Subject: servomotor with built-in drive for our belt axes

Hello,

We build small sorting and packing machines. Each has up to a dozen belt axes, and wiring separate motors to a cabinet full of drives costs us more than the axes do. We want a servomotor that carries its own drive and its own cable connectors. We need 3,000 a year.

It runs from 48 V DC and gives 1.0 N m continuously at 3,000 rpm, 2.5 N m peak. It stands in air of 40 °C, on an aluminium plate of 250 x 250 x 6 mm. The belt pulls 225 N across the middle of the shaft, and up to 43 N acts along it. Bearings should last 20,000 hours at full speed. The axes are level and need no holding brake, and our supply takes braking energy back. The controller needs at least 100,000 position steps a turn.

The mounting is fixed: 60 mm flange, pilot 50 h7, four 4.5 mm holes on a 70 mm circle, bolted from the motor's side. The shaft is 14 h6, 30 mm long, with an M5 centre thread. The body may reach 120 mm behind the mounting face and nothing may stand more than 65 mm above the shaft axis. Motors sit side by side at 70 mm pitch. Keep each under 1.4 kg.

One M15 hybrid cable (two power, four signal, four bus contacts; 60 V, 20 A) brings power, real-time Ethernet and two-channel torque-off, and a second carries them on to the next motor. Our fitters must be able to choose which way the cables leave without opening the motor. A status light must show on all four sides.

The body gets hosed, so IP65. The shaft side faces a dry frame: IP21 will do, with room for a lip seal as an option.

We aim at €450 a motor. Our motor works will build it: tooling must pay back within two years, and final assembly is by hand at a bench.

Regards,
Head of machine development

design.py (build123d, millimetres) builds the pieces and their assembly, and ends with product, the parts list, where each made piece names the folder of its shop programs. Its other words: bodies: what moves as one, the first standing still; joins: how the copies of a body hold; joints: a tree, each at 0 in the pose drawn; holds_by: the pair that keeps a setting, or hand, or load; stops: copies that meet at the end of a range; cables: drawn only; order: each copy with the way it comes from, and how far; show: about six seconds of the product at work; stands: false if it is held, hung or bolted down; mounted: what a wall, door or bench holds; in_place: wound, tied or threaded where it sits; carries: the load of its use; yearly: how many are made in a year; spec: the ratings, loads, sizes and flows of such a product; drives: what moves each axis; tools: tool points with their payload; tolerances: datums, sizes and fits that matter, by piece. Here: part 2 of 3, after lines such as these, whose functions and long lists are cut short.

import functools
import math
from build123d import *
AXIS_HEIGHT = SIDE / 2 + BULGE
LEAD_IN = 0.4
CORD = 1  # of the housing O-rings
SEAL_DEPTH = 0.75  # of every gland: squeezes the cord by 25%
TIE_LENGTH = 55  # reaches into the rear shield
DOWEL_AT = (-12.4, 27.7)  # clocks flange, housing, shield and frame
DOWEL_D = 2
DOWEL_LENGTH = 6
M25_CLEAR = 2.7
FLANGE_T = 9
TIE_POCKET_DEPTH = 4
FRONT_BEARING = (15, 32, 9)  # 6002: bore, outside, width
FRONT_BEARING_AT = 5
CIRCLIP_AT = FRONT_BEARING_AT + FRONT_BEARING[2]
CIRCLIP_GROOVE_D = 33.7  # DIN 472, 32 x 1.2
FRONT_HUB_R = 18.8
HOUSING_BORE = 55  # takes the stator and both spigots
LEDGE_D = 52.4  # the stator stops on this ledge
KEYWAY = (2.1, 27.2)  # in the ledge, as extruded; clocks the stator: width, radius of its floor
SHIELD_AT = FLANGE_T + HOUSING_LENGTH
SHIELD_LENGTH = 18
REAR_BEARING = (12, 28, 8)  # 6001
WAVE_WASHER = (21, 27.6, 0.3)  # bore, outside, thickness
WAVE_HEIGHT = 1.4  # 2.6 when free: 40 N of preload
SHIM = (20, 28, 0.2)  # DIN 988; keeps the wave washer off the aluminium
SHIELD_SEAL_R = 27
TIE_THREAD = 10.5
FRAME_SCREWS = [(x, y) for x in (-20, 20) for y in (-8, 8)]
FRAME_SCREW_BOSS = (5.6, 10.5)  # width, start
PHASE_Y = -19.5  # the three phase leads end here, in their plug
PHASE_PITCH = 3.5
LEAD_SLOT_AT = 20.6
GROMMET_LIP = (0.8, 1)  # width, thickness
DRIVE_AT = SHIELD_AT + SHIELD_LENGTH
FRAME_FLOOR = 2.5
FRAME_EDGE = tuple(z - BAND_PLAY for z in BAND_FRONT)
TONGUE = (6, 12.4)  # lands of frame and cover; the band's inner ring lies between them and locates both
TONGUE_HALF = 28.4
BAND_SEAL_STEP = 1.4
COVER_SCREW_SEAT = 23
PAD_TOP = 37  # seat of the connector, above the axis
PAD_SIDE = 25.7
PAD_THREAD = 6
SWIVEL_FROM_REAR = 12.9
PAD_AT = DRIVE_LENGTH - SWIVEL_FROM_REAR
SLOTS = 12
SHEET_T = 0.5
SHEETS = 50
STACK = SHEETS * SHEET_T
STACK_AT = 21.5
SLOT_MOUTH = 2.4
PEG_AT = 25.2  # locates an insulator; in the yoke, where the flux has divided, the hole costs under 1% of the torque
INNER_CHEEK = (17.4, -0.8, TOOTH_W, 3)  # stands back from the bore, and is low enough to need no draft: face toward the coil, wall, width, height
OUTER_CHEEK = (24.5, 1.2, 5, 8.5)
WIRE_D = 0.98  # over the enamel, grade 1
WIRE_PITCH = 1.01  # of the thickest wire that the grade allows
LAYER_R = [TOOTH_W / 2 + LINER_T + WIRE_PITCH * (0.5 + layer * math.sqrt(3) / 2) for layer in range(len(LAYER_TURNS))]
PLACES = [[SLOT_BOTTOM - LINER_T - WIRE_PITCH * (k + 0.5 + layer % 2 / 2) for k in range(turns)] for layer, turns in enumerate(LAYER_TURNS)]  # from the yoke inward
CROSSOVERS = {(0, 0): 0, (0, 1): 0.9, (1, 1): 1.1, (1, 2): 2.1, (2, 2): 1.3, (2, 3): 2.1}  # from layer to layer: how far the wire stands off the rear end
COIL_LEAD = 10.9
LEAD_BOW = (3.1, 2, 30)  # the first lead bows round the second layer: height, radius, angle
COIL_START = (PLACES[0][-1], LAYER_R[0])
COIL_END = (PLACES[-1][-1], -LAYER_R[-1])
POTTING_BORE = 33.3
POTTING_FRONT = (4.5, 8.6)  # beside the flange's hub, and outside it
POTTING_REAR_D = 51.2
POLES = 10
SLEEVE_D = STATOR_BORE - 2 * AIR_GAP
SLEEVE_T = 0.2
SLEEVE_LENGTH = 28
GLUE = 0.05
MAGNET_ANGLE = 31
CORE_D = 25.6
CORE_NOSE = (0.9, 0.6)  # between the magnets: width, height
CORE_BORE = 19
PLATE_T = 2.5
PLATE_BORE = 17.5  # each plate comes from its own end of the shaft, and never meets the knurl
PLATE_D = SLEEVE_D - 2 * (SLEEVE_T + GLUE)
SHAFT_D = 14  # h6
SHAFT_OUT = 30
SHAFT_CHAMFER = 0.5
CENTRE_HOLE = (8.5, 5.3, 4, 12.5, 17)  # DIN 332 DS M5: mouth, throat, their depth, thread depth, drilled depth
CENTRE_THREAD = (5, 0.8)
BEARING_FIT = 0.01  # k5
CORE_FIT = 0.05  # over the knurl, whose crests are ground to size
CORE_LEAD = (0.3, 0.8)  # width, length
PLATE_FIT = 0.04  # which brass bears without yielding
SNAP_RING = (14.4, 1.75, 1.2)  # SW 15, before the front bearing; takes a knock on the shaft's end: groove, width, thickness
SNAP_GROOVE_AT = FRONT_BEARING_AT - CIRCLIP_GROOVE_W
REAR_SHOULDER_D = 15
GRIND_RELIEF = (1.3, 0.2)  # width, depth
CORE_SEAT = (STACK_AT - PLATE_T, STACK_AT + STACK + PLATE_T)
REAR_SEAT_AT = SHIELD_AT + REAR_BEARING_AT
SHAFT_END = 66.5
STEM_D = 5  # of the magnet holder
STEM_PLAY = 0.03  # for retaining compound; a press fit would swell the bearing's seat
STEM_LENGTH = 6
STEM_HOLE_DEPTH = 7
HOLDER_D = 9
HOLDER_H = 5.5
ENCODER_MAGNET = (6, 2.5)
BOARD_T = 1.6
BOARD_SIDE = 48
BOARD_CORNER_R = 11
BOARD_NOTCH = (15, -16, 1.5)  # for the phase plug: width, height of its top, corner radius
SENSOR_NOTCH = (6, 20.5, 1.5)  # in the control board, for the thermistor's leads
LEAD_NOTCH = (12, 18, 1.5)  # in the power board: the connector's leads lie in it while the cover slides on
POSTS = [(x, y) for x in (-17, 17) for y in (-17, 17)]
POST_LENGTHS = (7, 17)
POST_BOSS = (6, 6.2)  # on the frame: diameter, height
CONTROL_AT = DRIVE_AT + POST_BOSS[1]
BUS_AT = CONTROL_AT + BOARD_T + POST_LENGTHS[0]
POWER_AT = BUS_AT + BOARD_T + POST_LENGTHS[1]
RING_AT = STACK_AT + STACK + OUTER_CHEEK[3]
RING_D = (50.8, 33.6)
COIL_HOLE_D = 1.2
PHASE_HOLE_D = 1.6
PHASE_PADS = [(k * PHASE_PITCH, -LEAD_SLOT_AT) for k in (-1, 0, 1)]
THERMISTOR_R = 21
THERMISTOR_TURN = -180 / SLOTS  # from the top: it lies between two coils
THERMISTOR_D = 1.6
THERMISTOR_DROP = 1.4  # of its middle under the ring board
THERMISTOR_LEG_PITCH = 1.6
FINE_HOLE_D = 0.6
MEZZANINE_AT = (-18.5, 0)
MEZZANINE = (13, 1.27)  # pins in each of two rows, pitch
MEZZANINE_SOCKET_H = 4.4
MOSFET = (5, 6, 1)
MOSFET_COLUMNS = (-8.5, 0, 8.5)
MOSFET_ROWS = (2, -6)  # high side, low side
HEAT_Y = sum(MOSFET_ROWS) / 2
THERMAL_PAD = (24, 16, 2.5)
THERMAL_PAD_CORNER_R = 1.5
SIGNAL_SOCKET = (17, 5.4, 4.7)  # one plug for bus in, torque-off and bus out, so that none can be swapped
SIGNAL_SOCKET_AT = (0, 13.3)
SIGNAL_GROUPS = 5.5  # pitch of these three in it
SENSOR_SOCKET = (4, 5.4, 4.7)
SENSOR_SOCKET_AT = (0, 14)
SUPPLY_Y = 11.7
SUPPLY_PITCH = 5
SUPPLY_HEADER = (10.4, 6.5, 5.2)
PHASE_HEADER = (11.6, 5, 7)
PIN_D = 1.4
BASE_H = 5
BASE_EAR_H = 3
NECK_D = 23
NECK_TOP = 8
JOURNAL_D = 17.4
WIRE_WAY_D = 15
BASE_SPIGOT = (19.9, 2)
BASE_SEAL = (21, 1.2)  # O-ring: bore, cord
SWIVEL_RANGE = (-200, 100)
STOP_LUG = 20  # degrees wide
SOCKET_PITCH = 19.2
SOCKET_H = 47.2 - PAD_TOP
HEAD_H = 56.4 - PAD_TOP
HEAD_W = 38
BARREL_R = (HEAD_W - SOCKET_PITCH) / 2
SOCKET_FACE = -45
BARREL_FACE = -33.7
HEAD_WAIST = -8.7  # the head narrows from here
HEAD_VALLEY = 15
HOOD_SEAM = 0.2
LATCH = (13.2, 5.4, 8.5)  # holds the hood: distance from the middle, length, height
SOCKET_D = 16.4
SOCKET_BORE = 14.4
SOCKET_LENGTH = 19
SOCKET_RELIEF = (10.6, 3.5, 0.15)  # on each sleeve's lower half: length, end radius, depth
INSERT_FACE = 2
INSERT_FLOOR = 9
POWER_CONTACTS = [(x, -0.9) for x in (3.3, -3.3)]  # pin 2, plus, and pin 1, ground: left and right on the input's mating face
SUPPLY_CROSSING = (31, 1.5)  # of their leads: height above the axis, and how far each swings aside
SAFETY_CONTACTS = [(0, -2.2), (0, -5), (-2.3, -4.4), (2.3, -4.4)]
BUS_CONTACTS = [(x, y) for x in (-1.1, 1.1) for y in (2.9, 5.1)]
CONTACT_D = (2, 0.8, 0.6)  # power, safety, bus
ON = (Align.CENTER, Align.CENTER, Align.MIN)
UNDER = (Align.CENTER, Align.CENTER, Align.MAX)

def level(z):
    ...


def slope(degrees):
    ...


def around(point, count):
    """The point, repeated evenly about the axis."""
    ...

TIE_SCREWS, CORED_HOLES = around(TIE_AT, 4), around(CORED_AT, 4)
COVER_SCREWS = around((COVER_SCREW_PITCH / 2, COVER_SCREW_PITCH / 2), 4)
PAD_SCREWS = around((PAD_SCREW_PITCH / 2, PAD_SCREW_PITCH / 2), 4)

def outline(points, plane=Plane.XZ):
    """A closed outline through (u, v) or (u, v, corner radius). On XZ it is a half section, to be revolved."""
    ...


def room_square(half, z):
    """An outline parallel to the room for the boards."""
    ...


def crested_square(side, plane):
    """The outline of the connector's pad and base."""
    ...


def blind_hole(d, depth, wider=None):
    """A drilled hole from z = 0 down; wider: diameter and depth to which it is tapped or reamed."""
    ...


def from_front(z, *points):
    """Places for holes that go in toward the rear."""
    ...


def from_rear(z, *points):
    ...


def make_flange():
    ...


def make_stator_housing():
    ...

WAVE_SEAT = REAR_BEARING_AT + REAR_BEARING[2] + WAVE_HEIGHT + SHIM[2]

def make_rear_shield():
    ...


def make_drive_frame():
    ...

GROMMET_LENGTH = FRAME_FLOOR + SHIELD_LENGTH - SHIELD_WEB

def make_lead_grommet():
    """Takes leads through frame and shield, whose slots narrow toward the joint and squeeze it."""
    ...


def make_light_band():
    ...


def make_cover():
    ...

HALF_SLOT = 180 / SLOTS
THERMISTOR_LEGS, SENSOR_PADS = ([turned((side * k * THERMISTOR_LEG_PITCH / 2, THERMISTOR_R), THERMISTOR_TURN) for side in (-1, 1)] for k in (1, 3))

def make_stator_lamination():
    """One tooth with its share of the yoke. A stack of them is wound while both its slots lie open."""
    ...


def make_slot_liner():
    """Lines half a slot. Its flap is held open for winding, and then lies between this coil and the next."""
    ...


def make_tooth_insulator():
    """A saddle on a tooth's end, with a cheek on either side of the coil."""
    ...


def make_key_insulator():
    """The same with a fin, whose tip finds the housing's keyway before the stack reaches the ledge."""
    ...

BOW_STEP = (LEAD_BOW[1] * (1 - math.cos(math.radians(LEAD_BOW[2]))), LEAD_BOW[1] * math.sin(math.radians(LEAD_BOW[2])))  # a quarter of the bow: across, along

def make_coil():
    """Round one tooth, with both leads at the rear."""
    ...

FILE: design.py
@functools.cache
def make_potting():
    """Epoxy round both end windings, joined through the slot mouths; what fills the gaps between the turns isn't drawn"""
    room, cheek_h = WIRE_PITCH / 2 + 0.03, OUTER_CHEEK[3]
    with BuildPart() as wound_tooth:
        # Each layer's room as (layer, innermost turn, front, rear); the last is that of the crossover into the third layer
        for layer, inner, z0, z1 in ((1, PLACES[0][-1], 0, STACK + CROSSOVERS[1, 1]), (2, PLACES[2][-1], 0, STACK + CROSSOVERS[2, 2]),
                                     (3, PLACES[3][-1], 0, STACK + CROSSOVERS[2, 3]), (2, PLACES[1][-1], STACK, STACK + CROSSOVERS[1, 2])):
            with BuildSketch(Plane.YZ.offset(inner - room)):
                with Locations((0, (z0 + z1) / 2)):
                    SlotCenterToCenter(z1 - z0, 2 * (LAYER_R[layer] + room), rotation=90)
            extrude(amount=OUTER_CHEEK[0] + 0.05 - inner + room)
        for (face, wall, width, height), gate in ((INNER_CHEEK, 0), (OUTER_CHEEK, 0.15)):  # the outer cheek carries the gate's mark
            with Locations((face + (wall + gate) / 2, 0, STACK / 2)):
                Box(abs(wall) + gate, width, STACK + 2 * height)
        with Locations([(*p, STACK) for p in (COIL_START, COIL_END)]):
            Cylinder(WIRE_D / 2 + 0.1, COIL_LEAD, align=ON)
        with Locations((COIL_START[0] - 2 * BOW_STEP[0], COIL_START[1], STACK + LEAD_BOW[0])):
            Box(2 * room + 0.1, 2 * room + 0.3, 4 * BOW_STEP[1])
    with BuildPart() as ends:
        bore_r, step_r = POTTING_BORE / 2, FRONT_HUB_R + 0.5
        revolve(outline([(bore_r, 0), (bore_r, -POTTING_FRONT[0]), (step_r, -POTTING_FRONT[0]), (step_r, -POTTING_FRONT[1]), (LEDGE_D / 2, -POTTING_FRONT[1]), (LEDGE_D / 2, 0)]))
        top = STACK + cheek_h - 0.1  # just under the ring board
        revolve(outline([(bore_r, STACK), (POTTING_REAR_D / 2, STACK), (POTTING_REAR_D / 2, top), (bore_r, top)]))
        with PolarLocations(0, SLOTS):
            add(wound_tooth.part, mode=Mode.SUBTRACT)
        with Locations((LEDGE_D / 2, 0)):  # the key
            Box(2, KEYWAY[0], cheek_h, align=UNDER, mode=Mode.SUBTRACT)
        with Locations((PEG_AT, -OUTER_CHEEK[2] / 2)):  # and its gate's mark, up to 0.5 high
            Box(OUTER_CHEEK[1] + 0.4, 1, 1, align=UNDER, mode=Mode.SUBTRACT)
        with Locations(Rot(0, 0, THERMISTOR_TURN) * Pos(0, THERMISTOR_R, STACK + cheek_h)):
            Box(2 * THERMISTOR_D + 0.1, THERMISTOR_D + 0.1, THERMISTOR_DROP + THERMISTOR_D / 2 + 0.05, align=UNDER, mode=Mode.SUBTRACT)
        for pads, hole in ((PHASE_PADS, PHASE_HOLE_D), (SENSOR_PADS, FINE_HOLE_D)):  # soldered ends of the leads
            with Locations([(x, y, top) for x, y in pads]):
                Cylinder(hole / 2 + 0.6, 1.05, align=UNDER, mode=Mode.SUBTRACT)
        with PolarLocations(bore_r + 0.4, SLOTS, HALF_SLOT):
            Box(0.9, SLOT_MOUTH, STACK, align=ON)
    return ends.part


def make_thermistor():
    """Lies between two coils, with its legs through the ring board."""
    with BuildPart() as thermistor:
        with Locations((0, THERMISTOR_R, -THERMISTOR_DROP)):
            Cylinder(THERMISTOR_D / 2, 2 * THERMISTOR_D, rotation=(0, 90, 0))
            with GridLocations(THERMISTOR_LEG_PITCH, 0, 2, 1):
                Cylinder(0.2, THERMISTOR_DROP + BOARD_T + 0.8, align=ON)
    return thermistor.part


# ================================================================ rotor
FRONT_SEAT_R, REAR_SEAT_R, CORE_SEAT_R = (FRONT_BEARING[0] + BEARING_FIT) / 2, (REAR_BEARING[0] + BEARING_FIT) / 2, (CORE_BORE + CORE_FIT) / 2
PLATE_SEAT_R = (PLATE_BORE + PLATE_FIT) / 2
GRIND_RELIEFS = [(SHAFT_D / 2, -GRIND_RELIEF[0]), (FRONT_BEARING[0] / 2, CIRCLIP_AT - GRIND_RELIEF[0]), (REAR_BEARING[0] / 2, REAR_SEAT_AT)]
STEM_MOUTH_D = 6.5  # a 60 degree centre, for grinding


def shaft_front(stock=0):
    """(radius, z) from the output end to the core; stock: what is left for grinding. The front plate's seat is the bearing's shoulder too."""
    end_r, seat_r = SHAFT_D / 2 + stock, FRONT_SEAT_R + stock
    return [(end_r - SHAFT_CHAMFER - stock, -SHAFT_OUT), (end_r, SHAFT_CHAMFER + stock - SHAFT_OUT), (end_r, 0), (seat_r - 0.3 - stock, 0), (seat_r, 0.3 + stock),
            (seat_r, CIRCLIP_AT), (PLATE_SEAT_R - 0.25, CIRCLIP_AT), (PLATE_SEAT_R, CIRCLIP_AT + 0.5), (PLATE_SEAT_R, STACK_AT)]


def shaft_rear(stock=0, core_stock=0):
    """The same from the encoder's end, over the core's seat."""
    seat_r, core_r, core_end = REAR_SEAT_R + stock, CORE_SEAT_R + core_stock, STACK_AT + STACK
    return [(seat_r - LEAD_IN - stock, SHAFT_END), (seat_r, SHAFT_END - LEAD_IN - stock), (seat_r, REAR_SEAT_AT), (REAR_SHOULDER_D / 2, REAR_SEAT_AT),
            (REAR_SHOULDER_D / 2, CORE_SEAT[1] + 1), (PLATE_SEAT_R - LEAD_IN, CORE_SEAT[1] + 1), (PLATE_SEAT_R, CORE_SEAT[1]), (PLATE_SEAT_R, core_end),
            (core_r - CORE_LEAD[0], core_end), (core_r, core_end - CORE_LEAD[1]), (core_r, STACK_AT)]


def centre_cone(mouth_d):
    with BuildPart() as cone:
        revolve(outline([(0, 0), (mouth_d / 2, 0), (0, -mouth_d / 2 / slope(30))]))
    return cone.part


@functools.cache
def make_shaft():
    mouth, throat, throat_depth, thread_depth, drilled_depth = CENTRE_HOLE
    with BuildPart() as shaft:
        revolve(outline([(0, -SHAFT_OUT), *shaft_front(), *shaft_rear()[::-1], (0, SHAFT_END)]))
        width, depth = GRIND_RELIEF
        for r, z in GRIND_RELIEFS:
            revolve(outline([(r - depth, z), (r + 0.1, z), (r + 0.1, z + width), (r - depth, z + width)]), mode=Mode.SUBTRACT)
        groove_r = SNAP_RING[0] / 2
        revolve(outline([(groove_r, SNAP_GROOVE_AT), (SHAFT_D, SNAP_GROOVE_AT), (SHAFT_D, FRONT_BEARING_AT), (groove_r, FRONT_BEARING_AT)]), mode=Mode.SUBTRACT)
        with Locations(from_front(-SHAFT_OUT, (0, 0))):
            add([centre_cone(mouth), blind_hole(throat, throat_depth), blind_hole(CENTRE_THREAD[0] - CENTRE_THREAD[1], drilled_depth, (CENTRE_THREAD[0], thread_depth))], mode=Mode.SUBTRACT)
        with Locations(from_rear(SHAFT_END, (0, 0))):
            add([centre_cone(STEM_MOUTH_D), blind_hole(STEM_D - 0.2, STEM_HOLE_DEPTH + 1, (STEM_D, STEM_HOLE_DEPTH))], mode=Mode.SUBTRACT)
    return shaft.part


@functools.cache
def make_rotor_lamination():
    with BuildPart() as lamination:
        with BuildSketch():
            Circle(CORE_D / 2)
            with PolarLocations(CORE_D / 2, POLES, 180 / POLES):
                RectangleRounded(2 * CORE_NOSE[1], CORE_NOSE[0], 0.25)
            Circle(CORE_BORE / 2, mode=Mode.SUBTRACT)
        extrude(amount=SHEET_T)
    return lamination.part


def make_magnet():
    inner, outer = CORE_D / 2 + GLUE, SLEEVE_D / 2 - SLEEVE_T - GLUE
    with BuildPart() as magnet:
        revolve(outline([(inner, 0), (outer, 0), (outer, STACK), (inner, STACK)], Plane.XZ.rotated((0, 0, -MAGNET_ANGLE / 2))), revolution_arc=MAGNET_ANGLE)
    return magnet.part


def make_magnet_sleeve():
    """Rolled and butt-welded instead of drawn"""
    with BuildPart() as sleeve:
        with BuildSketch():
            Circle(SLEEVE_D / 2)
            Circle(SLEEVE_D / 2 - SLEEVE_T, mode=Mode.SUBTRACT)
        extrude(amount=SLEEVE_LENGTH)
    return sleeve.part


def make_balance_plate():
    with BuildPart() as plate:
        with BuildSketch():
            Circle(PLATE_D / 2)
            Circle(PLATE_BORE / 2, mode=Mode.SUBTRACT)
        extrude(amount=PLATE_T)
        chamfer(plate.edges().filter_by(GeomType.CIRCLE), LEAD_IN)
    return plate.part


HOLDER_STEM = [((STEM_D - STEM_PLAY) / 2 - LEAD_IN, -STEM_LENGTH), ((STEM_D - STEM_PLAY) / 2, LEAD_IN - STEM_LENGTH), ((STEM_D - STEM_PLAY) / 2, 0), (HOLDER_D / 2, 0)]
HOLDER_POCKET_D = ENCODER_MAGNET[0] + 0.1


def make_magnet_holder():
    with BuildPart() as holder:
        revolve(outline([(0, -STEM_LENGTH), *HOLDER_STEM, (HOLDER_D / 2, HOLDER_H - 0.3), (HOLDER_D / 2 - 0.3, HOLDER_H), (0, HOLDER_H)]))
        with Locations((0, 0, HOLDER_H)):
            CounterSinkHole(HOLDER_POCKET_D / 2, HOLDER_POCKET_D / 2 + 0.3, ENCODER_MAGNET[1], 90)
            add(blind_hole(HOLDER_POCKET_D, ENCODER_MAGNET[1]), mode=Mode.SUBTRACT)  # the drill's point takes the spare glue
    return holder.part


# ================================================================ boards
COIL_STARTS, COIL_ENDS = around(COIL_START, SLOTS), around(COIL_END, SLOTS)
PHASE_PINS = [(k * PHASE_PITCH, PHASE_Y) for k in (-1, 0, 1)]
SUPPLY_PINS = [(k * SUPPLY_PITCH / 2, SUPPLY_Y) for k in (-1, 1)]
MOSFETS = [(x, y) for x in MOSFET_COLUMNS for y in MOSFET_ROWS]


def make_ring_board():
    with BuildPart() as board:
        with BuildSketch():
            Circle(RING_D[0] / 2)
            Circle(RING_D[1] / 2, mode=Mode.SUBTRACT)
            for places, d in ((COIL_STARTS + COIL_ENDS, COIL_HOLE_D), (PHASE_PADS, PHASE_HOLE_D), (THERMISTOR_LEGS + SENSOR_PADS, FINE_HOLE_D)):
                with Locations(places):
                    Circle(d / 2, mode=Mode.SUBTRACT)
        extrude(amount=BOARD_T)
    return board.part


def make_blank_board(*notches):
    """notches: (width, height of its floor, corner radius), in the upper or the lower edge."""
    with BuildPart() as board:
        with BuildSketch():
            RectangleRounded(BOARD_SIDE, BOARD_SIDE, BOARD_CORNER_R)
            for width, floor, radius in notches:
                with Locations((0, floor + math.copysign(BOARD_SIDE / 4, floor))):
                    RectangleRounded(width, BOARD_SIDE / 2, radius, mode=Mode.SUBTRACT)
        extrude(amount=BOARD_T)
        with Locations(POSTS):
            Hole(M25_CLEAR / 2)
    return board.part


def make_control_board():
    return make_blank_board(BOARD_NOTCH, SENSOR_NOTCH)


def make_bus_board():
    return make_blank_board(BOARD_NOTCH)


def make_power_board():
    with BuildPart() as board:
        add(make_blank_board(LEAD_NOTCH))
        with Locations(PHASE_PINS + SUPPLY_PINS):
            Hole(PHASE_HOLE_D / 2)
    return board.part


def make_thermal_pad():
    with BuildPart() as pad:
        with BuildSketch():
            RectangleRounded(*THERMAL_PAD[:2], THERMAL_PAD_CORNER_R)
        extrude(amount=THERMAL_PAD[2])
    return pad.part


# ================================================================ bought: parts on the boards, standing on z = 0
def make_chip(width, length, height):
    with BuildPart() as chip:
        Box(width, length, height, align=ON)
        chamfer(chip.faces().sort_by(Axis.Z)[-1].edges(), 0.15)
    return chip.part


def make_mezzanine_header(gap):
    count, pitch = MEZZANINE
    bar = gap - MEZZANINE_SOCKET_H - 0.1
    with BuildPart() as header:
        Box(3.4, count * pitch, bar, align=ON)
        with GridLocations(pitch, pitch, 2, count):
            Box(0.4, 0.4, bar + 3, align=ON)
    return header.part


def make_mezzanine_socket():
    count, pitch = MEZZANINE
    with BuildPart() as socket:
        Box(3.1, count * pitch + 0.4, MEZZANINE_SOCKET_H, align=ON)
        with Locations((0, 0, MEZZANINE_SOCKET_H)), GridLocations(pitch, pitch, 2, count):
            Box(0.6, 0.6, 3.6, align=UNDER, mode=Mode.SUBTRACT)
    return socket.part


PLUG_WALL = 0.5
PLUG_DEPTH = 3
PLUG_FIT = 0.04
SIGNAL_GRIP, SENSOR_GRIP, SUPPLY_GRIP, PHASE_GRIP = 3, 2.2, 3.5, 7  # what stands out of the header


def plug_nose(plane, width, height):
    """Section of a plug's nose; one corner is cut off as the key."""
    w, h = width / 2 - PLUG_WALL, height / 2 - PLUG_WALL
    return outline([(-w, -h), (w, -h), (w, h - 0.7), (w - 0.7, h), (-w, h)], plane)


def mouth_plane(size, upright):
    """The face of a header that its plug goes into: on top, or toward +Y."""
    return level(size[2]) if upright else Plane((0, size[1] / 2, size[2] / 2), x_dir=(1, 0, 0), z_dir=(0, 1, 0))


def make_header(size, upright, pins=()):
    mouth = mouth_plane(size, upright)
    with BuildPart() as header:
        Box(*size, align=ON)
        extrude(plug_nose(mouth, size[0], size[1 if upright else 2]), amount=PLUG_DEPTH + 0.2, dir=-mouth.z_dir, mode=Mode.SUBTRACT)
        for place in pins:
            with Locations(place):
                Cylinder(PIN_D / 2, BOARD_T + 0.6, align=UNDER)
    return header.part


def make_plug(size, upright, grip):
    """Drawn where it sits in its header."""
    mouth, across = mouth_plane(size, upright), size[1 if upright else 2]
    with BuildPart() as plug:
        with BuildSketch(mouth):
            RectangleRounded(size[0], across - 0.4, 0.5)
        extrude(amount=grip)
        extrude(plug_nose(mouth, size[0] + PLUG_FIT, across + PLUG_FIT), amount=PLUG_DEPTH, dir=-mouth.z_dir)
    return plug.part


# ================================================================ bought: twin connector
HEAD_R = SWIVEL_FROM_REAR
STOP_TRACK = (9.4, 10.8, 1.2)  # radii and depth of the groove that the stop lug runs in
BARRELS = [(s * SOCKET_PITCH / 2, SOCKET_H) for s in (-1, 1)]
BASE_SEAL_R = (BASE_SEAL[0] + BASE_SEAL[1]) / 2
BASE_SEAL_DEPTH = 0.9
INSERT_BACK = SOCKET_FACE + SOCKET_LENGTH
# The zinc body is shut round the leads, and leaves all four screws open from above until the hood is clipped on
SCREW_WAY_D = 5.2
BODY_WALL = 0.6
LEAD_ROOM = [(15, -18), (15, -14.5), (8.3, -13.2), (6.5, -11.4), (6.5, 0)]  # half its plan, from the barrels to the neck
LEAD_ROOM_Z = (NECK_TOP + BODY_WALL, 15.6)
LINK_ROOM_TOP = 13.4  # between the barrels
LATCH_BARB = (0.4, 5.5)  # width, height


def stop_sector(start, angle, play):
    inner, outer, depth = STOP_TRACK
    with BuildPart() as sector:
        revolve(outline([(inner + play, NECK_TOP - depth + play), (outer - play, NECK_TOP - depth + play), (outer - play, NECK_TOP), (inner + play, NECK_TOP)],
                        Plane.XZ.rotated((0, 0, start))), revolution_arc=angle)
    return sector.part


def make_connector_base():
    with BuildPart() as base:
        extrude(crested_square(PAD_SIDE, Plane.XY), amount=BASE_H, dir=(0, 0, 1))
        with Locations((0, 0, BASE_EAR_H)), PolarLocations(math.hypot(*PAD_SCREWS[0]) + 2, 4, 45):
            Cylinder(4.6, BASE_H, align=ON, mode=Mode.SUBTRACT)  # seats of the screws
        Cylinder(NECK_D / 2 - 0.2, NECK_TOP, align=ON)
        Cylinder(BASE_SPIGOT[0] / 2, BASE_SPIGOT[1], align=UNDER)
        Hole(JOURNAL_D / 2 + 0.03)
        with Locations(PAD_SCREWS):
            Hole(M25_CLEAR / 2)
        with BuildSketch():
            Circle(BASE_SEAL_R + 0.8)
            Circle(BASE_SEAL_R - 0.8, mode=Mode.SUBTRACT)
        extrude(amount=BASE_SEAL_DEPTH, mode=Mode.SUBTRACT)
        add(stop_sector(90 + SWIVEL_RANGE[0] - STOP_LUG / 2, SWIVEL_RANGE[1] - SWIVEL_RANGE[0] + STOP_LUG, 0), mode=Mode.SUBTRACT)
    return base.part


@functools.cache
def head_outside():
    """Body and hood as one."""
    front, bottom = Plane.XZ.offset(-BARREL_FACE), SOCKET_H - BARREL_R + 0.2
    with BuildPart() as head:
        with BuildSketch(front):
            with Locations(BARRELS):
                Circle(BARREL_R)
            with Locations((0, (bottom + HEAD_VALLEY) / 2)):
                Rectangle(SOCKET_PITCH, HEAD_VALLEY - bottom)
        extrude(amount=BARREL_FACE - HEAD_R)
        extrude(outline([(-27, HEAD_VALLEY - 1), (HEAD_R, HEAD_VALLEY - 1), (HEAD_R, HEAD_H - 0.3), (-14, HEAD_H - 0.3, 12)], Plane.YZ), amount=SOCKET_PITCH / 2 - 1, both=True)
        with BuildSketch():  # in plan it narrows to a round back
            with BuildLine():
                reach = math.hypot(HEAD_W / 2 + 0.1, HEAD_WAIST)
                touch = Vector(HEAD_R, 0).rotate(Axis.Z, math.degrees(math.atan2(HEAD_WAIST, HEAD_W / 2 + 0.1) + math.acos(HEAD_R / reach)))
                Polyline(touch, (HEAD_W / 2 + 0.1, HEAD_WAIST), (HEAD_W / 2 + 0.1, SOCKET_FACE), (0, SOCKET_FACE))
                mirror(about=Plane.YZ)
                ThreePointArc(touch, (0, HEAD_R), (-touch.X, touch.Y))
            make_face()
        extrude(amount=HEAD_H, dir=(0, 0, 1), mode=Mode.INTERSECT)
        # The underside rises over the base, and clears its screws all round
        extrude(outline([(-24, 0), (-17.5, bottom, 7), (HEAD_WAIST - 2, NECK_TOP, 4), (HEAD_W, NECK_TOP), (HEAD_W, 0)], Plane.YZ), amount=HEAD_W, both=True, mode=Mode.SUBTRACT)
        revolve(outline([(0, 0), (19, 0), (17, 5.6), (13, NECK_TOP - 0.2), (0, NECK_TOP - 0.2)]), mode=Mode.SUBTRACT)
        with Locations((0, 0, NECK_TOP)):
            Cylinder(NECK_D / 2 + 0.3, 1, align=UNDER, mode=Mode.SUBTRACT)
        with BuildSketch(front):
            with Locations(BARRELS):
                Circle(SOCKET_D / 2)
        extrude(amount=BARREL_FACE - INSERT_BACK, mode=Mode.SUBTRACT)
    return head.part


def lead_room(wall, bottom):
    """The room behind the inserts and over the neck, with a wall round it."""
    with BuildPart() as room:
        with BuildSketch(Plane.XZ.offset(-INSERT_BACK + 5 * wall)):
            with Locations(BARRELS):
                Circle((SOCKET_D if wall else SOCKET_BORE) / 2 + wall)
            with Locations((0, bottom)):
                Rectangle(SOCKET_PITCH, LINK_ROOM_TOP + wall - bottom, align=(Align.CENTER, Align.MIN))
        extrude(amount=INSERT_BACK - LEAD_ROOM[0][1] - 6 * wall)
        with BuildSketch(level(bottom)):
            Polygon(*LEAD_ROOM, *[(-x, y) for x, y in LEAD_ROOM[::-1]], align=None)
            if wall:
                offset(amount=wall)
            Circle(NECK_D / 2 - 0.8 + wall if wall else WIRE_WAY_D / 2)
        extrude(amount=LEAD_ROOM_Z[1] + wall - bottom)
    return room.part


def head_body(seam):
    """What belongs to the body: all under the seam, the walls round the leads, and an ear for each latch."""
    with BuildPart() as body:
        with Locations((0, HEAD_WAIST - HOOD_SEAM + seam, SOCKET_H - HOOD_SEAM + seam)):
            Box(2 * HEAD_W, -SOCKET_FACE, HEAD_H, align=(Align.CENTER, Align.MAX, Align.MAX))
        add(lead_room(BODY_WALL, NECK_TOP))
        with Locations((0, 0, NECK_TOP)):
            Box(2 * LATCH[0], LATCH[1], 1, align=ON)
    return body.part


def make_connector_head():
    with BuildPart() as head:
        add(head_outside())
        add(head_body(0), mode=Mode.INTERSECT)
        revolve(outline([(0, NECK_TOP), (JOURNAL_D / 2, NECK_TOP), (JOURNAL_D / 2, -BASE_SPIGOT[1] - 0.05), (JOURNAL_D / 2 + 0.4, -BASE_SPIGOT[1] - 0.05),
                         (JOURNAL_D / 2 - 0.3, -BASE_SPIGOT[1] - 1.2), (0, -BASE_SPIGOT[1] - 1.2)]))  # journal, with the barb that holds it in the base
        add(stop_sector(90 - STOP_LUG / 2, STOP_LUG, 0.1))
        add(lead_room(0, LEAD_ROOM_Z[0]), mode=Mode.SUBTRACT)
        with Locations((0, 0, NECK_TOP + 2)):
            Cylinder(WIRE_WAY_D / 2, 20, align=UNDER, mode=Mode.SUBTRACT)
        with Locations(PAD_SCREWS):
            Hole(SCREW_WAY_D / 2)
    return head.part


def make_connector_hood():
    with BuildPart() as hood:
        add(head_outside())
        add(head_body(HOOD_SEAM), mode=Mode.SUBTRACT)
        for x, z in BARRELS:  # grip flutes
            for angle, length in ((33, 22.5), (47, 25.5), (61, 28)):
                at = Vector(BARREL_R + 0.15, 0).rotate(Axis.Z, angle)
                with BuildSketch(Plane.XZ.offset(-BARREL_FACE - 1)):
                    with Locations((x + math.copysign(at.X, x), z + at.Y)):
                        Circle(0.45)
                extrude(amount=-length, mode=Mode.SUBTRACT)
        for start, inset in ((0, 0), LATCH_BARB[::-1]):  # pockets for the latches, with a ledge for each barb
            with Locations((0, 0, NECK_TOP + start)), PolarLocations(LATCH[0] - inset, 2):
                Box(6, LATCH[1], LATCH[2] - start, align=(Align.MIN, Align.CENTER, Align.MIN), mode=Mode.SUBTRACT)
    return hood.part


def make_head_latch():
    (barb, ledge), top = LATCH_BARB, LATCH[2] - 0.3
    with BuildPart() as latch:
        extrude(outline([(0, 0), (0.3, 0), (0.3, ledge), (1.6, ledge), (0.8, top), (0.3, top), (-barb, ledge), (0, ledge)]), amount=LATCH[1] / 2 - 0.1, both=True)
    return latch.part


def make_socket_sleeve():
    outer, inner = SOCKET_D / 2, SOCKET_BORE / 2
    with BuildPart() as sleeve:
        revolve(outline([(inner + 0.3, 0), (outer - 0.2, 0), (outer, 0.2), (outer, SOCKET_LENGTH), (inner, SOCKET_LENGTH), (inner, 0.3)]))
        with BuildPart(mode=Mode.SUBTRACT):  # ramps of the plug's quick lock
            extrude(outline([(-outer - 1, 0.8), (-outer + 1, 0.8), (-outer + 3.4, 6, 2), (-outer + 3.4, 7.4), (-outer - 1, 7.4)], Plane.YZ), amount=outer, both=True)
            Cylinder(outer - 0.4, SOCKET_LENGTH, align=ON, mode=Mode.SUBTRACT)
        with BuildPart(mode=Mode.SUBTRACT):
            length, radius, depth = SOCKET_RELIEF
            extrude(outline([(-outer - 1, -1), (0, -1), (0, length, radius), (-outer - 1, length)], Plane.YZ), amount=outer + 1, both=True)
            Cylinder(outer - depth, SOCKET_LENGTH, align=ON, mode=Mode.SUBTRACT)
        with Locations((0, inner, 0)):  # keyway
            Box(1.4, 0.9, INSERT_FLOOR, align=ON, mode=Mode.SUBTRACT)
    return sleeve.part


def bus_sector(grow):
    """The part of an insert's face that the four bus contacts have to themselves."""
    return outline([(-1.2, 1.7 - grow), (1.2, 1.7 - grow), (9, 6.2 - grow), (9, 9), (-9, 9), (-9, 6.2 - grow)], level(INSERT_FACE))


def contact_holes():
    with BuildSketch(level(INSERT_FACE - 1)) as holes:
        for places, d in zip((POWER_CONTACTS, SAFETY_CONTACTS, BUS_CONTACTS), CONTACT_D):
            with Locations(places):
                Circle(d / 2)
    return holes.sketch


def make_insert(pins):
    """With pins it has a cup round each contact; with sockets, a tower."""
    with BuildPart() as insert:
        with Locations((0, 0, INSERT_FACE if pins else INSERT_FLOOR)):
            Cylinder(SOCKET_BORE / 2, SOCKET_LENGTH - (INSERT_FACE if pins else INSERT_FLOOR), align=ON)
        with BuildPart(mode=Mode.SUBTRACT if pins else Mode.ADD):
            extrude(bus_sector(0.1 if pins else 0), amount=INSERT_FLOOR - INSERT_FACE, dir=(0, 0, 1))
            Cylinder(SOCKET_BORE / 2 - 0.7, SOCKET_LENGTH, align=ON, mode=Mode.INTERSECT)
            with BuildSketch(level(INSERT_FACE)):
                with Locations(POWER_CONTACTS):
                    Circle(2.2 if pins else 2.1)
                with Locations(SAFETY_CONTACTS):
                    Circle(1 if pins else 0.9)
            extrude(amount=INSERT_FLOOR - INSERT_FACE)
        extrude(contact_holes(), amount=SOCKET_LENGTH, mode=Mode.SUBTRACT)
    return insert.part


def make_contacts(pins):
    """All ten contacts of one socket."""
    tip = INSERT_FACE + (0.8 if pins else 1.2)
    with BuildPart() as contacts:
        for places, d in zip((POWER_CONTACTS, SAFETY_CONTACTS, BUS_CONTACTS), CONTACT_D):
            with Locations([(x, y, tip) for x, y in places]):
                Cylinder(d / 2, SOCKET_LENGTH - tip, align=ON)
                if not pins:
                    Cylinder(d / 2 - 0.15, 6, align=ON, mode=Mode.SUBTRACT)
    return contacts.part


# ================================================================ bought: standard parts
def ball_track(size, play):
    bore, outside, width = size
    with BuildPart() as track:
        with Locations((0, 0, width / 2)):
            Torus((bore + outside) / 4, 0.15 * (outside - bore) + play)
    return track.part


def make_inner_ring(size, land_d):
    bore, _, width = size
    with BuildPart() as ring:
        Cylinder(land_d / 2, width, align=ON)
        Hole(bore / 2)
        chamfer(ring.edges().filter_by(GeomType.CIRCLE).sort_by(SortBy.RADIUS)[:2], 0.3)
        add(ball_track(size, 0.03), mode=Mode.SUBTRACT)
    return ring.part


def make_outer_ring(size, land_d):
    """With its seals, and its balls as one ring."""
    _, outside, width = size
    with BuildPart() as ring:
        Cylinder(outside / 2, width, align=ON)
        Hole(land_d / 2 + 0.3)
        chamfer(ring.edges().filter_by(GeomType.CIRCLE).sort_by(SortBy.RADIUS)[-2:], 0.3)
        add(ball_track(size, 0))
    return ring.part


def make_circlip():
    """DIN 472, 32 x 1.2, sprung into its groove."""
    outer, lug, back, hole, gap = CIRCLIP_GROOVE_D / 2, 5.4, 3.2, 2.5, 6.6
    reach, across = outer - lug + hole, gap / 2 + hole
    turn = math.asin(across / reach)
    with BuildPart() as ring:
        with BuildSketch() as flat:
            Circle(outer + back)
            with Locations((0, -0.2 * back)):
                Circle(outer - 0.8 * back, mode=Mode.SUBTRACT)
            with Locations(Rot(0, 0, math.degrees(turn))), Locations((-gap / 4, -outer)):
                Rectangle(2 * hole + gap / 2, 2 * lug)
            mirror(about=Plane.YZ)
            Circle(outer, mode=Mode.INTERSECT)
            Rectangle(gap, 2 * outer, align=(Align.CENTER, Align.MAX), mode=Mode.SUBTRACT)
            fillet(flat.vertices(), 0.2 * back)
            with Locations([(side * across, -reach * math.cos(turn)) for side in (-1, 1)]):
                Circle(hole / 2, mode=Mode.SUBTRACT)
        extrude(amount=1.2)
    return ring.part


def make_snap_ring():
    """Of flat wire, without lugs, so that it passes the flange's throat."""
    groove, width, thickness = SNAP_RING
    with BuildPart() as ring:
        with BuildSketch():
            Circle(groove / 2 + width)
            Circle(groove / 2, mode=Mode.SUBTRACT)
            Rectangle(width, groove, align=(Align.CENTER, Align.MAX), mode=Mode.SUBTRACT)
        extrude(amount=thickness)
    return ring.part


def make_wave_washer():
    """With three waves, at its working height."""
    bore, outside, thickness = WAVE_WASHER
    rise, turns = (WAVE_HEIGHT - thickness) / 2, [math.radians(10 * k) for k in range(36)]
    rims = [Edge.make_spline([(d / 2 * math.cos(a), d / 2 * math.sin(a), rise + rise * math.cos(3 * a)) for a in turns], periodic=True) for d in (bore, outside)]
    with BuildPart() as washer:
        extrude(Face.make_surface_from_curves(*rims), amount=thickness, dir=(0, 0, 1))
    return washer.part


def make_shim():
    bore, outside, thickness = SHIM
    with BuildPart() as shim:
        Cylinder(outside / 2, thickness, align=ON)
        Hole(bore / 2)
    return shim.part


def make_o_ring(bore, cord):
    with BuildPart() as ring:
        Torus((bore + cord) / 2, cord / 2)
    return ring.part


def make_band_o_ring():
    """61 x 1, laid round the light band's step."""
    half = TONGUE_HALF - BAND_SEAL_STEP + CORD / 2
    with BuildPart() as ring:
        with BuildSketch(Plane.XZ):
            with Locations((half, 0)):
                Circle(CORD / 2)
        sweep(path=room_square(half, 0).wire())
    return ring.part


def make_screw(d, length, head_d, head_h, drive):
    """drive: "hex" for a socket cap screw; "cross" or "star" for a pan head."""
    with BuildPart() as screw:
        crown = [(head_d / 2, head_h - 0.3), (head_d / 2 - 0.3, head_h)] if drive == "hex" else [(head_d / 2, head_h, 0.5 * head_h)]
        revolve(outline([(0, -length), (0.38 * d, -length), (d / 2, 0.12 * d - length), (d / 2, 0), (head_d / 2, 0), *crown, (0, head_h)]))
        with BuildSketch(level(head_h)):
            if drive == "hex":
                RegularPolygon(d / 2.4, 6, major_radius=False)
            elif drive == "star":
                Circle(0.46 * d)
                with PolarLocations(0.52 * d, 6):
                    Circle(0.18 * d, mode=Mode.SUBTRACT)
            else:
                Rectangle(d, 0.22 * d)
                Rectangle(0.22 * d, d)
        extrude(amount=-0.55 * head_h, mode=Mode.SUBTRACT)
    return screw.part


POST_STUD = 6
POST_THREAD = 5


def make_post(length):
    """Male-female hexagon standoff, M2.5, 5 across flats."""
    with BuildPart() as post:
        with BuildSketch():
            RegularPolygon(5 / 2, 6, major_radius=False)
        extrude(amount=length)
        Cylinder(2.5 / 2, POST_STUD, align=UNDER)
        with Locations((0, 0, length)):
            Hole(2.5 / 2, POST_THREAD)
    return post.part


def make_round(d, length):
    """A dowel or a disc magnet."""
    with BuildPart() as piece:
        Cylinder(d / 2, length, align=ON)
        chamfer(piece.edges().filter_by(GeomType.CIRCLE), 0.2)
    return piece.part

# ================================================================ assembly
MOTOR = Location(Plane((0, 0, AXIS_HEIGHT), x_dir=(-1, 0, 0), z_dir=(0, 1, 0)))  # the shaft points to -y
SWIVEL_AT = DRIVE_AT + PAD_AT
SEAT = Pos(0, SWIVEL_AT, AXIS_HEIGHT + PAD_TOP)
SOCKET_IN, SOCKET_OUT = (SEAT * Location(Plane((x, SOCKET_FACE, z), x_dir=(-1, 0, 0), z_dir=(0, 1, 0))) for x, z in BARRELS[::-1])
TEETH = [360 / SLOTS * k for k in range(SLOTS)]


def at(station, place=(0, 0), turn=0):
    """Facing the rear."""
    return MOTOR * Pos(*place, station) * Rot(0, 0, turn)


def facing_front(station, place=(0, 0), turn=0):
    """Turned over about the piece's Y."""
    return at(station, place, turn) * Rot(0, 180, 0)


if __name__ == "__main__":
    stator_lamination, rotor_lamination, insulator, liner, coil = make_stator_lamination(), make_rotor_lamination(), make_tooth_insulator(), make_slot_liner(), make_coil()
    magnet, plate, dowel, band_ring, mosfet = make_magnet(), make_balance_plate(), make_round(DOWEL_D, DOWEL_LENGTH), make_band_o_ring(), make_chip(*MOSFET)
    tie_screw, frame_screw, cover_screw = make_screw(3, TIE_LENGTH, 5.6, 2.4, "star"), make_screw(3, 8, 5.6, 2.4, "cross"), make_screw(3, 22, 5.5, 3, "hex")
    board_screw, base_screw = make_screw(2.5, 6, 5, 2.1, "cross"), make_screw(2.5, 8, 4.5, 2.5, "hex")
    short_post, long_post, mezzanine_socket = make_post(POST_LENGTHS[0]), make_post(POST_LENGTHS[1]), make_mezzanine_socket()
    socket_sleeve, latch, grommet = make_socket_sleeve(), make_head_latch(), make_lead_grommet()
    supply_place = facing_front(POWER_AT, (0, SUPPLY_Y))
    assembly = Compound(children=[
        at(0) * make_flange(),  # Flange-1
        at(FLANGE_T) * make_stator_housing(),  # Stator housing-1
        at(SHIELD_AT) * make_rear_shield(),  # Rear shield-1
        at(DRIVE_AT) * make_drive_frame(),  # Drive frame-1
        *[at(DRIVE_AT + FRAME_FLOOR, turn=a) * Pos(0, -LEAD_SLOT_AT) * grommet for a in (0, 180)],  # Lead grommet
        at(DRIVE_AT) * make_light_band(),  # Light band-1
        at(DRIVE_AT) * make_cover(),  # Cover-1
        *[facing_front(TIE_POCKET_DEPTH, p) * tie_screw for p in TIE_SCREWS],  # Tie screw
        *[at(DRIVE_AT + FRAME_FLOOR, p) * frame_screw for p in FRAME_SCREWS],  # Frame screw
        *[at(DRIVE_AT + COVER_SCREW_SEAT, p) * cover_screw for p in COVER_SCREWS],  # Cover screw
        *[at(joint - DOWEL_LENGTH / 2, DOWEL_AT) * dowel for joint in (FLANGE_T, SHIELD_AT, DRIVE_AT)],  # Dowel
        at(FLANGE_T + SEAL_DEPTH / 2) * make_o_ring(HOUSING_BORE, CORD),  # Flange O-ring-1
        at(SHIELD_AT - SEAL_DEPTH / 2) * make_o_ring(HOUSING_BORE, CORD),  # Shield O-ring-1
        at(DRIVE_AT - SEAL_DEPTH / 2) * make_o_ring(2 * SHIELD_SEAL_R - CORD, CORD),  # Frame O-ring-1
        *[at(DRIVE_AT + z) * band_ring for z in (TONGUE[0] + SEAL_DEPTH / 2, TONGUE[1] - SEAL_DEPTH / 2)],  # Band O-ring
        *[at(STACK_AT + k * SHEET_T, turn=a) * stator_lamination for a in TEETH for k in range(SHEETS)],  # Stator lamination
        *[at(STACK_AT, turn=a) * side * liner for a in TEETH for side in (Pos(), Pos(0, 0, STACK) * Rot(180, 0, 0))],  # Slot liner
        *[at(STACK_AT + STACK, turn=a) * insulator for a in TEETH],  # Tooth insulator
        *[at(STACK_AT, turn=a) * Rot(180, 0, 0) * insulator for a in TEETH[1:]],  # Tooth insulator
        at(STACK_AT) * Rot(180, 0, 0) * make_key_insulator(),  # Key insulator-1
        *[at(STACK_AT, turn=a) * coil for a in TEETH],  # Coil
        at(RING_AT, turn=THERMISTOR_TURN) * make_thermistor(),  # Thermistor-1
        at(RING_AT) * make_ring_board(),  # Ring board-1
        at(STACK_AT) * make_potting(),  # Potting-1
        at(0) * make_shaft(),  # Shaft-1
        *[at(z) * plate for z in (CORE_SEAT[0], STACK_AT + STACK)],  # Balance plate
        *[at(STACK_AT + k * SHEET_T) * rotor_lamination for k in range(SHEETS)],  # Rotor lamination
        *[at(STACK_AT, turn=360 / POLES * k) * magnet for k in range(POLES)],  # Magnet
        at(STACK_AT + (STACK - SLEEVE_LENGTH) / 2) * make_magnet_sleeve(),  # Magnet sleeve-1
        at(FRONT_BEARING_AT) * make_inner_ring(FRONT_BEARING, 20.4),  # Front bearing inner ring-1
        at(FRONT_BEARING_AT) * make_outer_ring(FRONT_BEARING, 20.4),  # Front bearing outer ring-1
        at(CIRCLIP_AT) * make_circlip(),  # Circlip-1
        at(FRONT_BEARING_AT - SNAP_RING[2]) * make_snap_ring(),  # Snap ring-1
        at(REAR_SEAT_AT) * make_inner_ring(REAR_BEARING, 17.1),  # Rear bearing inner ring-1
        at(REAR_SEAT_AT) * make_outer_ring(REAR_BEARING, 17.1),  # Rear bearing outer ring-1
        at(REAR_SEAT_AT + REAR_BEARING[2]) * make_wave_washer(),  # Wave washer-1
        at(SHIELD_AT + WAVE_SEAT - SHIM[2]) * make_shim(),  # Shim ring-1
        at(SHAFT_END) * make_magnet_holder(),  # Magnet holder-1
        at(SHAFT_END + HOLDER_H - ENCODER_MAGNET[1]) * make_round(*ENCODER_MAGNET),  # Encoder magnet-1
        at(CONTROL_AT) * make_control_board(),  # Control board-1
        facing_front(CONTROL_AT) * make_chip(4.4, 5, 1.1),  # Angle sensor-1
        at(CONTROL_AT + BOARD_T, SENSOR_SOCKET_AT) * make_header(SENSOR_SOCKET, False),  # Thermistor header-1
        at(CONTROL_AT + BOARD_T, SENSOR_SOCKET_AT) * make_plug(SENSOR_SOCKET, False, SENSOR_GRIP),  # Thermistor plug-1
        at(CONTROL_AT + BOARD_T, MEZZANINE_AT) * make_mezzanine_header(POST_LENGTHS[0]),  # Short mezzanine header-1
        *[at(CONTROL_AT + BOARD_T, p) * short_post for p in POSTS],  # Short post
        at(BUS_AT) * make_bus_board(),  # Bus board-1
        *[facing_front(z, MEZZANINE_AT) * mezzanine_socket for z in (BUS_AT, POWER_AT)],  # Mezzanine socket
        at(BUS_AT + BOARD_T, MEZZANINE_AT) * make_mezzanine_header(POST_LENGTHS[1]),  # Tall mezzanine header-1
        at(BUS_AT + BOARD_T, SIGNAL_SOCKET_AT) * make_header(SIGNAL_SOCKET, False),  # Signal header-1
        at(BUS_AT + BOARD_T, SIGNAL_SOCKET_AT) * make_plug(SIGNAL_SOCKET, False, SIGNAL_GRIP),  # Signal plug-1
        *[at(BUS_AT + BOARD_T, p) * long_post for p in POSTS],  # Long post
        at(POWER_AT) * make_power_board(),  # Power board-1
        *[at(POWER_AT + BOARD_T, p) * mosfet for p in MOSFETS],  # MOSFET
        supply_place * make_header(SUPPLY_HEADER, False, [(x, 0) for x, _ in SUPPLY_PINS]),  # Supply header-1
        supply_place * make_plug(SUPPLY_HEADER, False, SUPPLY_GRIP),  # Supply plug-1
        facing_front(POWER_AT, (0, PHASE_Y)) * make_header(PHASE_HEADER, True, [(x, 0) for x, _ in PHASE_PINS]),  # Phase header-1
        facing_front(POWER_AT, (0, PHASE_Y)) * make_plug(PHASE_HEADER, True, PHASE_GRIP),  # Phase plug-1
        *[at(POWER_AT + BOARD_T, p) * board_screw for p in POSTS],  # Board screw
        at(POWER_AT + BOARD_T + MOSFET[2], (0, HEAT_Y)) * make_thermal_pad(),  # Thermal pad-1
        SEAT * Pos(0, 0, BASE_SEAL_DEPTH / 2) * make_o_ring(*BASE_SEAL),  # Connector O-ring-1
        SEAT * make_connector_base(),  # Connector base-1
        *[SEAT * Pos(x, y, BASE_EAR_H) * base_screw for x, y in PAD_SCREWS],  # Connector screw
        SEAT * make_connector_head(),  # Connector head-1
        SEAT * make_connector_hood(),  # Connector hood-1
        *[SEAT * Rot(0, 0, a) * Pos(LATCH[0], 0, NECK_TOP) * latch for a in (0, 180)],  # Head latch
        *[place * socket_sleeve for place in (SOCKET_IN, SOCKET_OUT)],  # Socket sleeve
        SOCKET_IN * make_insert(True),  # Input insert-1
        SOCKET_IN * make_contacts(True),  # Input contacts-1
        SOCKET_OUT * make_insert(False),  # Output insert-1
        SOCKET_OUT * make_contacts(False),  # Output contacts-1
    ])

# ================================================================ product
FRONT, REAR, UP, DOWN = [0, -1, 0], [0, 1, 0], [0, 0, 1], [0, 0, -1]
CONNECTOR = "angled twin hybrid receptacle M15, rotatable, 2 x (2 power + 4 signal + 4 bus), 60 V 20 A, IP65"
BLACK, BRIGHT = "black paint", "aluminium"


def copies(name, count, first=1):
    return [f"{name}-{k}" for k in range(first, first + count)]


def put(names, way, travel):
    return {"put": [names] if isinstance(names, str) else names, "from": way, "travel": travel}


def plug_in(name, *moves):
    """moves: from its header outward, as (way, travel)."""
    return {"put": [name], "path": [[travel * k for k in way] for way, travel in moves]}


def thread(male, d, pitch, start, end):
    return {"male": male, "d": d, "pitch": pitch, "from": list(start), "to": list(end)}


def tapped(d, pitch, places, z0, z1):
    return [thread(False, d, pitch, (x, y, z0), (x, y, z1)) for x, y in places]


def fits(*rounds):
    """Diameters that are held to limits, each as (diameter, z, limits on the size as drawn)."""
    return {"features": [{"at": [0, d / 2, z], "size": limits} for d, z, limits in rounds]}


def made(folder, material, finish, **more):
    return {"folder": folder, "material": material, "finish": finish, **more}


def bought(name, material, finish, grams, **more):
    return {"bought": name, "material": material, "finish": finish, "grams": grams, **more}


def post(length, grams):
    return bought(f"male-female hexagon standoff M2.5 x {length} + {POST_STUD}, 5 across flats, brass", "brass", "brass", grams,
                  threads=[thread(True, 2.5, 0.45, (0, 0, -0.6), (0, 0, -POST_STUD)), thread(False, 2.5, 0.45, (0, 0, length), (0, 0, length - POST_THREAD))])


def in_motor(x, y, station, way):
    return ["frame", list((MOTOR * Pos(x, y, station)).position), way]


def in_head(x, y, z, way):
    return ["connector", list((SEAT * Pos(x, y, z)).position), way]


def from_socket(d, finish, contact, neck, crest, bend_r, *onward):
    """A lead from behind a socket's insert, over the neck's rim at the height crest, and down through it. contact: x, z; neck: x, y."""
    x, y = neck
    return {"d": d, "finish": finish, "through": [in_head(contact[0], INSERT_BACK, contact[1], REAR), in_head(x, y - bend_r, crest, REAR),
                                                  in_head(x, y, crest - bend_r, DOWN), *onward]}


def signal_lead(finish, contact, side):
    neck_x, neck_y = 3.6 * side, -3.4
    return from_socket(1.8, finish, contact, (neck_x, neck_y), NECK_TOP + 3, 6, in_motor(-neck_x, 29, SWIVEL_AT + neck_y, DOWN),
                       in_motor(-side * SIGNAL_GROUPS, SIGNAL_SOCKET_AT[1] + SIGNAL_SOCKET[1] / 2 + SIGNAL_GRIP, BUS_AT + BOARD_T + SIGNAL_SOCKET[2] / 2, DOWN))


def supply_lead(finish, contact, pin):
    """The two change sides under the neck, in half a twist."""
    station, (height, aside) = POWER_AT - SUPPLY_HEADER[2] / 2, SUPPLY_CROSSING
    return from_socket(2.4, finish, (SOCKET_PITCH / 2 - contact[0], SOCKET_H + contact[1]), (pin[0], station - SWIVEL_AT), NECK_TOP + 6.2, 7.5,
                       in_motor(0, height, station + math.copysign(aside, pin[0]), DOWN),
                       in_motor(pin[0], SUPPLY_Y + SUPPLY_HEADER[1] / 2 + SUPPLY_GRIP, station, DOWN))


def sensor_lead(pad, x):
    """From the ring board through the upper grommet and the control board's notch, and down into the plug."""
    bend_r, mouth, station = 2.6, SENSOR_SOCKET_AT[1] + SENSOR_SOCKET[1] / 2 + SENSOR_GRIP, CONTROL_AT + BOARD_T + SENSOR_SOCKET[2] / 2
    grommet = [in_motor(x, LEAD_SLOT_AT, DRIVE_AT + FRAME_FLOOR + z, REAR) for z in (-GROMMET_LENGTH, GROMMET_LIP[1])]
    return {"d": 0.8, "finish": "white plastic", "through": [in_motor(*pad, RING_AT + BOARD_T, REAR), *grommet,
                                                             in_motor(x, mouth + bend_r, station - bend_r, REAR), in_motor(x, mouth, station, DOWN)]}


def stacking(sheets):
    return [{"put": sheets[:1]}, *[put(sheet, REAR, 10) for sheet in sheets[1:]]]


def winding(tooth):
    """A single tooth is stacked, bonded and insulated, and turns in the winding machine."""
    return {"group": f"tooth {tooth + 1}", "steps": [*stacking(TOOTH_STACKS[tooth]), put(LINERS[2 * tooth:2 * tooth + 2], REAR, 30), put(FRONT_INSULATORS[tooth], FRONT, 10),
                                                     put(REAR_INSULATORS[tooth], REAR, 10), {"put": [COILS[tooth]], "in_place": "wound"}]}


TOOTH_STACKS, ROTOR_SHEETS = [copies("Stator lamination", SHEETS, 1 + tooth * SHEETS) for tooth in range(SLOTS)], copies("Rotor lamination", SHEETS)
MIDDLE_SHEET = TOOTH_STACKS[0][SHEETS // 2]
COILS, LINERS, MAGNETS = copies("Coil", SLOTS), copies("Slot liner", 2 * SLOTS), copies("Magnet", POLES)
REAR_INSULATORS, FRONT_INSULATORS = copies("Tooth insulator", SLOTS), ["Key insulator-1", *copies("Tooth insulator", SLOTS - 1, SLOTS + 1)]
HEAD_PARTS = ["Connector head-1", *copies("Head latch", 2), *copies("Socket sleeve", 2), "Input insert-1", "Input contacts-1", "Output insert-1", "Output contacts-1"]
FRONT_RINGS, REAR_RINGS = ([f"{end} bearing {ring} ring-1" for ring in ("inner", "outer")] for end in ("Front", "Rear"))

product = {
    "name": "Integrated brushless servomotor, frame 60, 48 V, with twin connector",
    "yearly": 3000,
    "pieces": {
        "Flange": made("flange", "aluminium A380", BRIGHT),
        "Stator housing": made("stator_housing", "aluminium 6063-T6", BLACK),
        "Rear shield": made("rear_shield", "aluminium A380", BLACK, threads=tapped(3, 0.5, TIE_SCREWS, 0, TIE_THREAD) + tapped(3, 0.5, FRAME_SCREWS, SHIELD_LENGTH, FRAME_SCREW_BOSS[1])),
        "Drive frame": made("drive_frame", "aluminium A380", BLACK, threads=tapped(3, 0.5, COVER_SCREWS, FRAME_EDGE[0], 0) + tapped(2.5, 0.45, POSTS, POST_BOSS[1], 0)),
        "Lead grommet": made("lead_grommet", "silicone", "#b5452f rubber"),
        "Light band": made("light_band", "PC", "#f2f0b4 plastic"),
        "Cover": made("cover", "aluminium A380", BLACK, threads=[thread(False, 2.5, 0.45, (x, PAD_TOP, PAD_AT + z), (x, PAD_TOP - PAD_THREAD, PAD_AT + z)) for x, z in PAD_SCREWS]),
        "Stator lamination": made("stator_lamination", "electrical steel M400-50A", "steel"),
        "Slot liner": made("slot_liner", "PET", "white plastic", flexible=True),
        "Tooth insulator": made("tooth_insulator", "PBT-GF30 V0", "#e6dfc8 plastic"),
        "Key insulator": made("key_insulator", "PBT-GF30 V0", "#e6dfc8 plastic"),
        "Coil": made("coil", "copper", "copper", flexible=True),  # enamelled; bends only while it is wound, and is rigid once potted
        "Ring board": made("ring_board", "FR4", "green"),
        "Shaft": made("shaft", "steel C45", "steel"),
        "Balance plate": made("balance_plate", "brass C360", "brass"),
        "Rotor lamination": made("rotor_lamination", "electrical steel M400-50A", "steel"),
        "Magnet sleeve": made("magnet_sleeve", "stainless steel 304", "stainless steel"),
        "Magnet holder": made("magnet_holder", "brass C360", "brass"),
        "Control board": made("control_board", "FR4", "green"),
        "Bus board": made("bus_board", "FR4", "green"),
        "Power board": made("power_board", "FR4", "green"),
        "Thermal pad": made("thermal_pad", "silicone", "#8fa9c4 rubber"),  # a soft, ceramic-filled gap filler of 3 W/m K
        "Potting": bought("filled epoxy potting resin, class F", "epoxy resin", "#3a3632 plastic", 19),
        "Magnet": bought("neodymium arc magnet N48SH, R15.85 x R12.85 x 25, 31 degrees", "neodymium", "nickel", 4.4),  # north and south out by turns
        "Encoder magnet": bought("neodymium disc magnet N35SH, 6 x 2.5, magnetised across the diameter", "neodymium", "nickel", 0.53),
        "Thermistor": bought("glass NTC thermistor 10k, 200 C", "glass", "#c9743a plastic", 0.02),
        "Front bearing inner ring": {"bought": "BEARING 6002"},  # both bearings sealed, greased for life, clearance C3
        "Front bearing outer ring": {"bought": "BEARING 6002"},
        "Rear bearing inner ring": {"bought": "BEARING 6001"},
        "Rear bearing outer ring": {"bought": "BEARING 6001"},
        "Circlip": bought("bore circlip DIN 472 32 x 1.2, groove 33.7 x 1.3", "spring steel", "blackened spring steel", 2.3, flexible=True),
        "Snap ring": bought("flat wire snap ring SW 15 for shafts, 1.2 x 1.75, groove 14.4 x 1.3", "spring steel", "blackened spring steel", 0.8, flexible=True),
        "Wave washer": bought("wave spring washer for bearing 6001, 27.6 x 21 x 0.3, 40 N", "spring steel", "bright steel", 0.6, flexible=True),
        "Shim ring": bought("shim ring 20 x 28 x 0.2, steel, DIN 988", "steel strip, cold rolled", "steel", 0.47),
        # Every screw and post is set with medium threadlocker, which the joins don't list
        "Tie screw": bought(f"hexalobular pan head screw M3 x {TIE_LENGTH}, head 5.6 x 2.4, 8.8", "steel", "zinc steel", 3.4, threads=[thread(True, 3, 0.5, (0, 0, 18 - TIE_LENGTH), (0, 0, -TIE_LENGTH))]),
        "Frame screw": {"bought": "ISO7045 M3x8"},
        "Cover screw": {"bought": "ISO4762 M3x22", "finish": "blackened steel"},  # 0.5 N m
        "Board screw": {"bought": "ISO7045 M2.5x6"},
        "Connector screw": {"bought": "ISO4762 M2.5x8", "finish": "blackened steel"},
        "Dowel": {"bought": "ISO2338 2x6"},
        "Flange O-ring": bought("O-ring 54.5 x 1, FKM", "rubber FKM", "black rubber", 0.25),  # this and the next are stretched by 1% on their spigots
        "Shield O-ring": bought("O-ring 54.5 x 1, FKM", "rubber FKM", "black rubber", 0.25),
        "Frame O-ring": bought("O-ring 53 x 1, FKM", "rubber FKM", "black rubber", 0.25),
        "Band O-ring": bought("O-ring 61 x 1, FKM", "rubber FKM", "black rubber", 0.28),
        "Connector O-ring": {"bought": "ORING 21x1.2"},
        "Short post": post(POST_LENGTHS[0], 1.3),
        "Long post": post(POST_LENGTHS[1], 3.1),
        "Angle sensor": bought("magnetic angle encoder chip MT6825, 18 bit, TSSOP-16", "epoxy", "black plastic", 0.06),
        "MOSFET": bought("MOSFET BSC040N10NS5, 100 V 100 A, 0.5 W lost", "epoxy", "black plastic", 0.1),
        "Short mezzanine header": bought("pin header 2x13, 1.27 mm pitch, surface mount", "pbt, glass-filled", "black plastic", 0.4),
        "Tall mezzanine header": bought("board stacker 2x13, 1.27 mm pitch, 17 mm, surface mount", "pbt, glass-filled", "black plastic", 1.4),
        "Mezzanine socket": bought("pin header, female 2x13, 1.27 mm pitch, 4.4 mm high, surface mount", "pbt, glass-filled", "black plastic", 0.4),
        "Thermistor header": bought("Molex Pico-Clasp header, 2 poles, side entry, 105 C", "nylon", "#eee8d8 plastic", 0.15),
        "Thermistor plug": bought("Molex Pico-Clasp plug, 2 poles, keyed, 105 C", "nylon", "white plastic", 0.07),
        "Signal header": bought("Molex Pico-Clasp header, 15 poles, side entry, 105 C", "nylon", "#eee8d8 plastic", 0.6),
        "Signal plug": bought("Molex Pico-Clasp plug, 15 poles, keyed and latching, 105 C", "nylon", "white plastic", 0.35),
        "Supply header": bought("power header, 2 poles, 5 mm pitch, side entry, 15 A, 35 A peak, 125 C", "nylon", "#e0b020 plastic", 1),
        "Supply plug": bought("power plug, 2 poles, 5 mm pitch, keyed and latching, 15 A, 35 A peak, 125 C", "nylon", "#e0b020 plastic", 0.8),
        "Phase header": bought("power header, 3 poles, 3.5 mm pitch, top entry, 15 A, 35 A peak, 125 C", "nylon", "#e0b020 plastic", 1.2),
        "Phase plug": bought("power plug, 3 poles, 3.5 mm pitch, keyed, 15 A, 35 A peak, 125 C", "nylon", "#e0b020 plastic", 1.2),
        "Connector base": bought(CONNECTOR, "zinc", BLACK, 14),
        "Connector head": bought(CONNECTOR, "zinc", "#26242a paint", 38),
        "Connector hood": bought("clip-on hood of the twin receptacle, supplied loose with it", "nylon", "#26242a plastic", 7),
        "Head latch": bought(CONNECTOR, "stainless steel", "stainless steel", 0.3),
        "Socket sleeve": bought(CONNECTOR, "zinc", "nickel", 6),
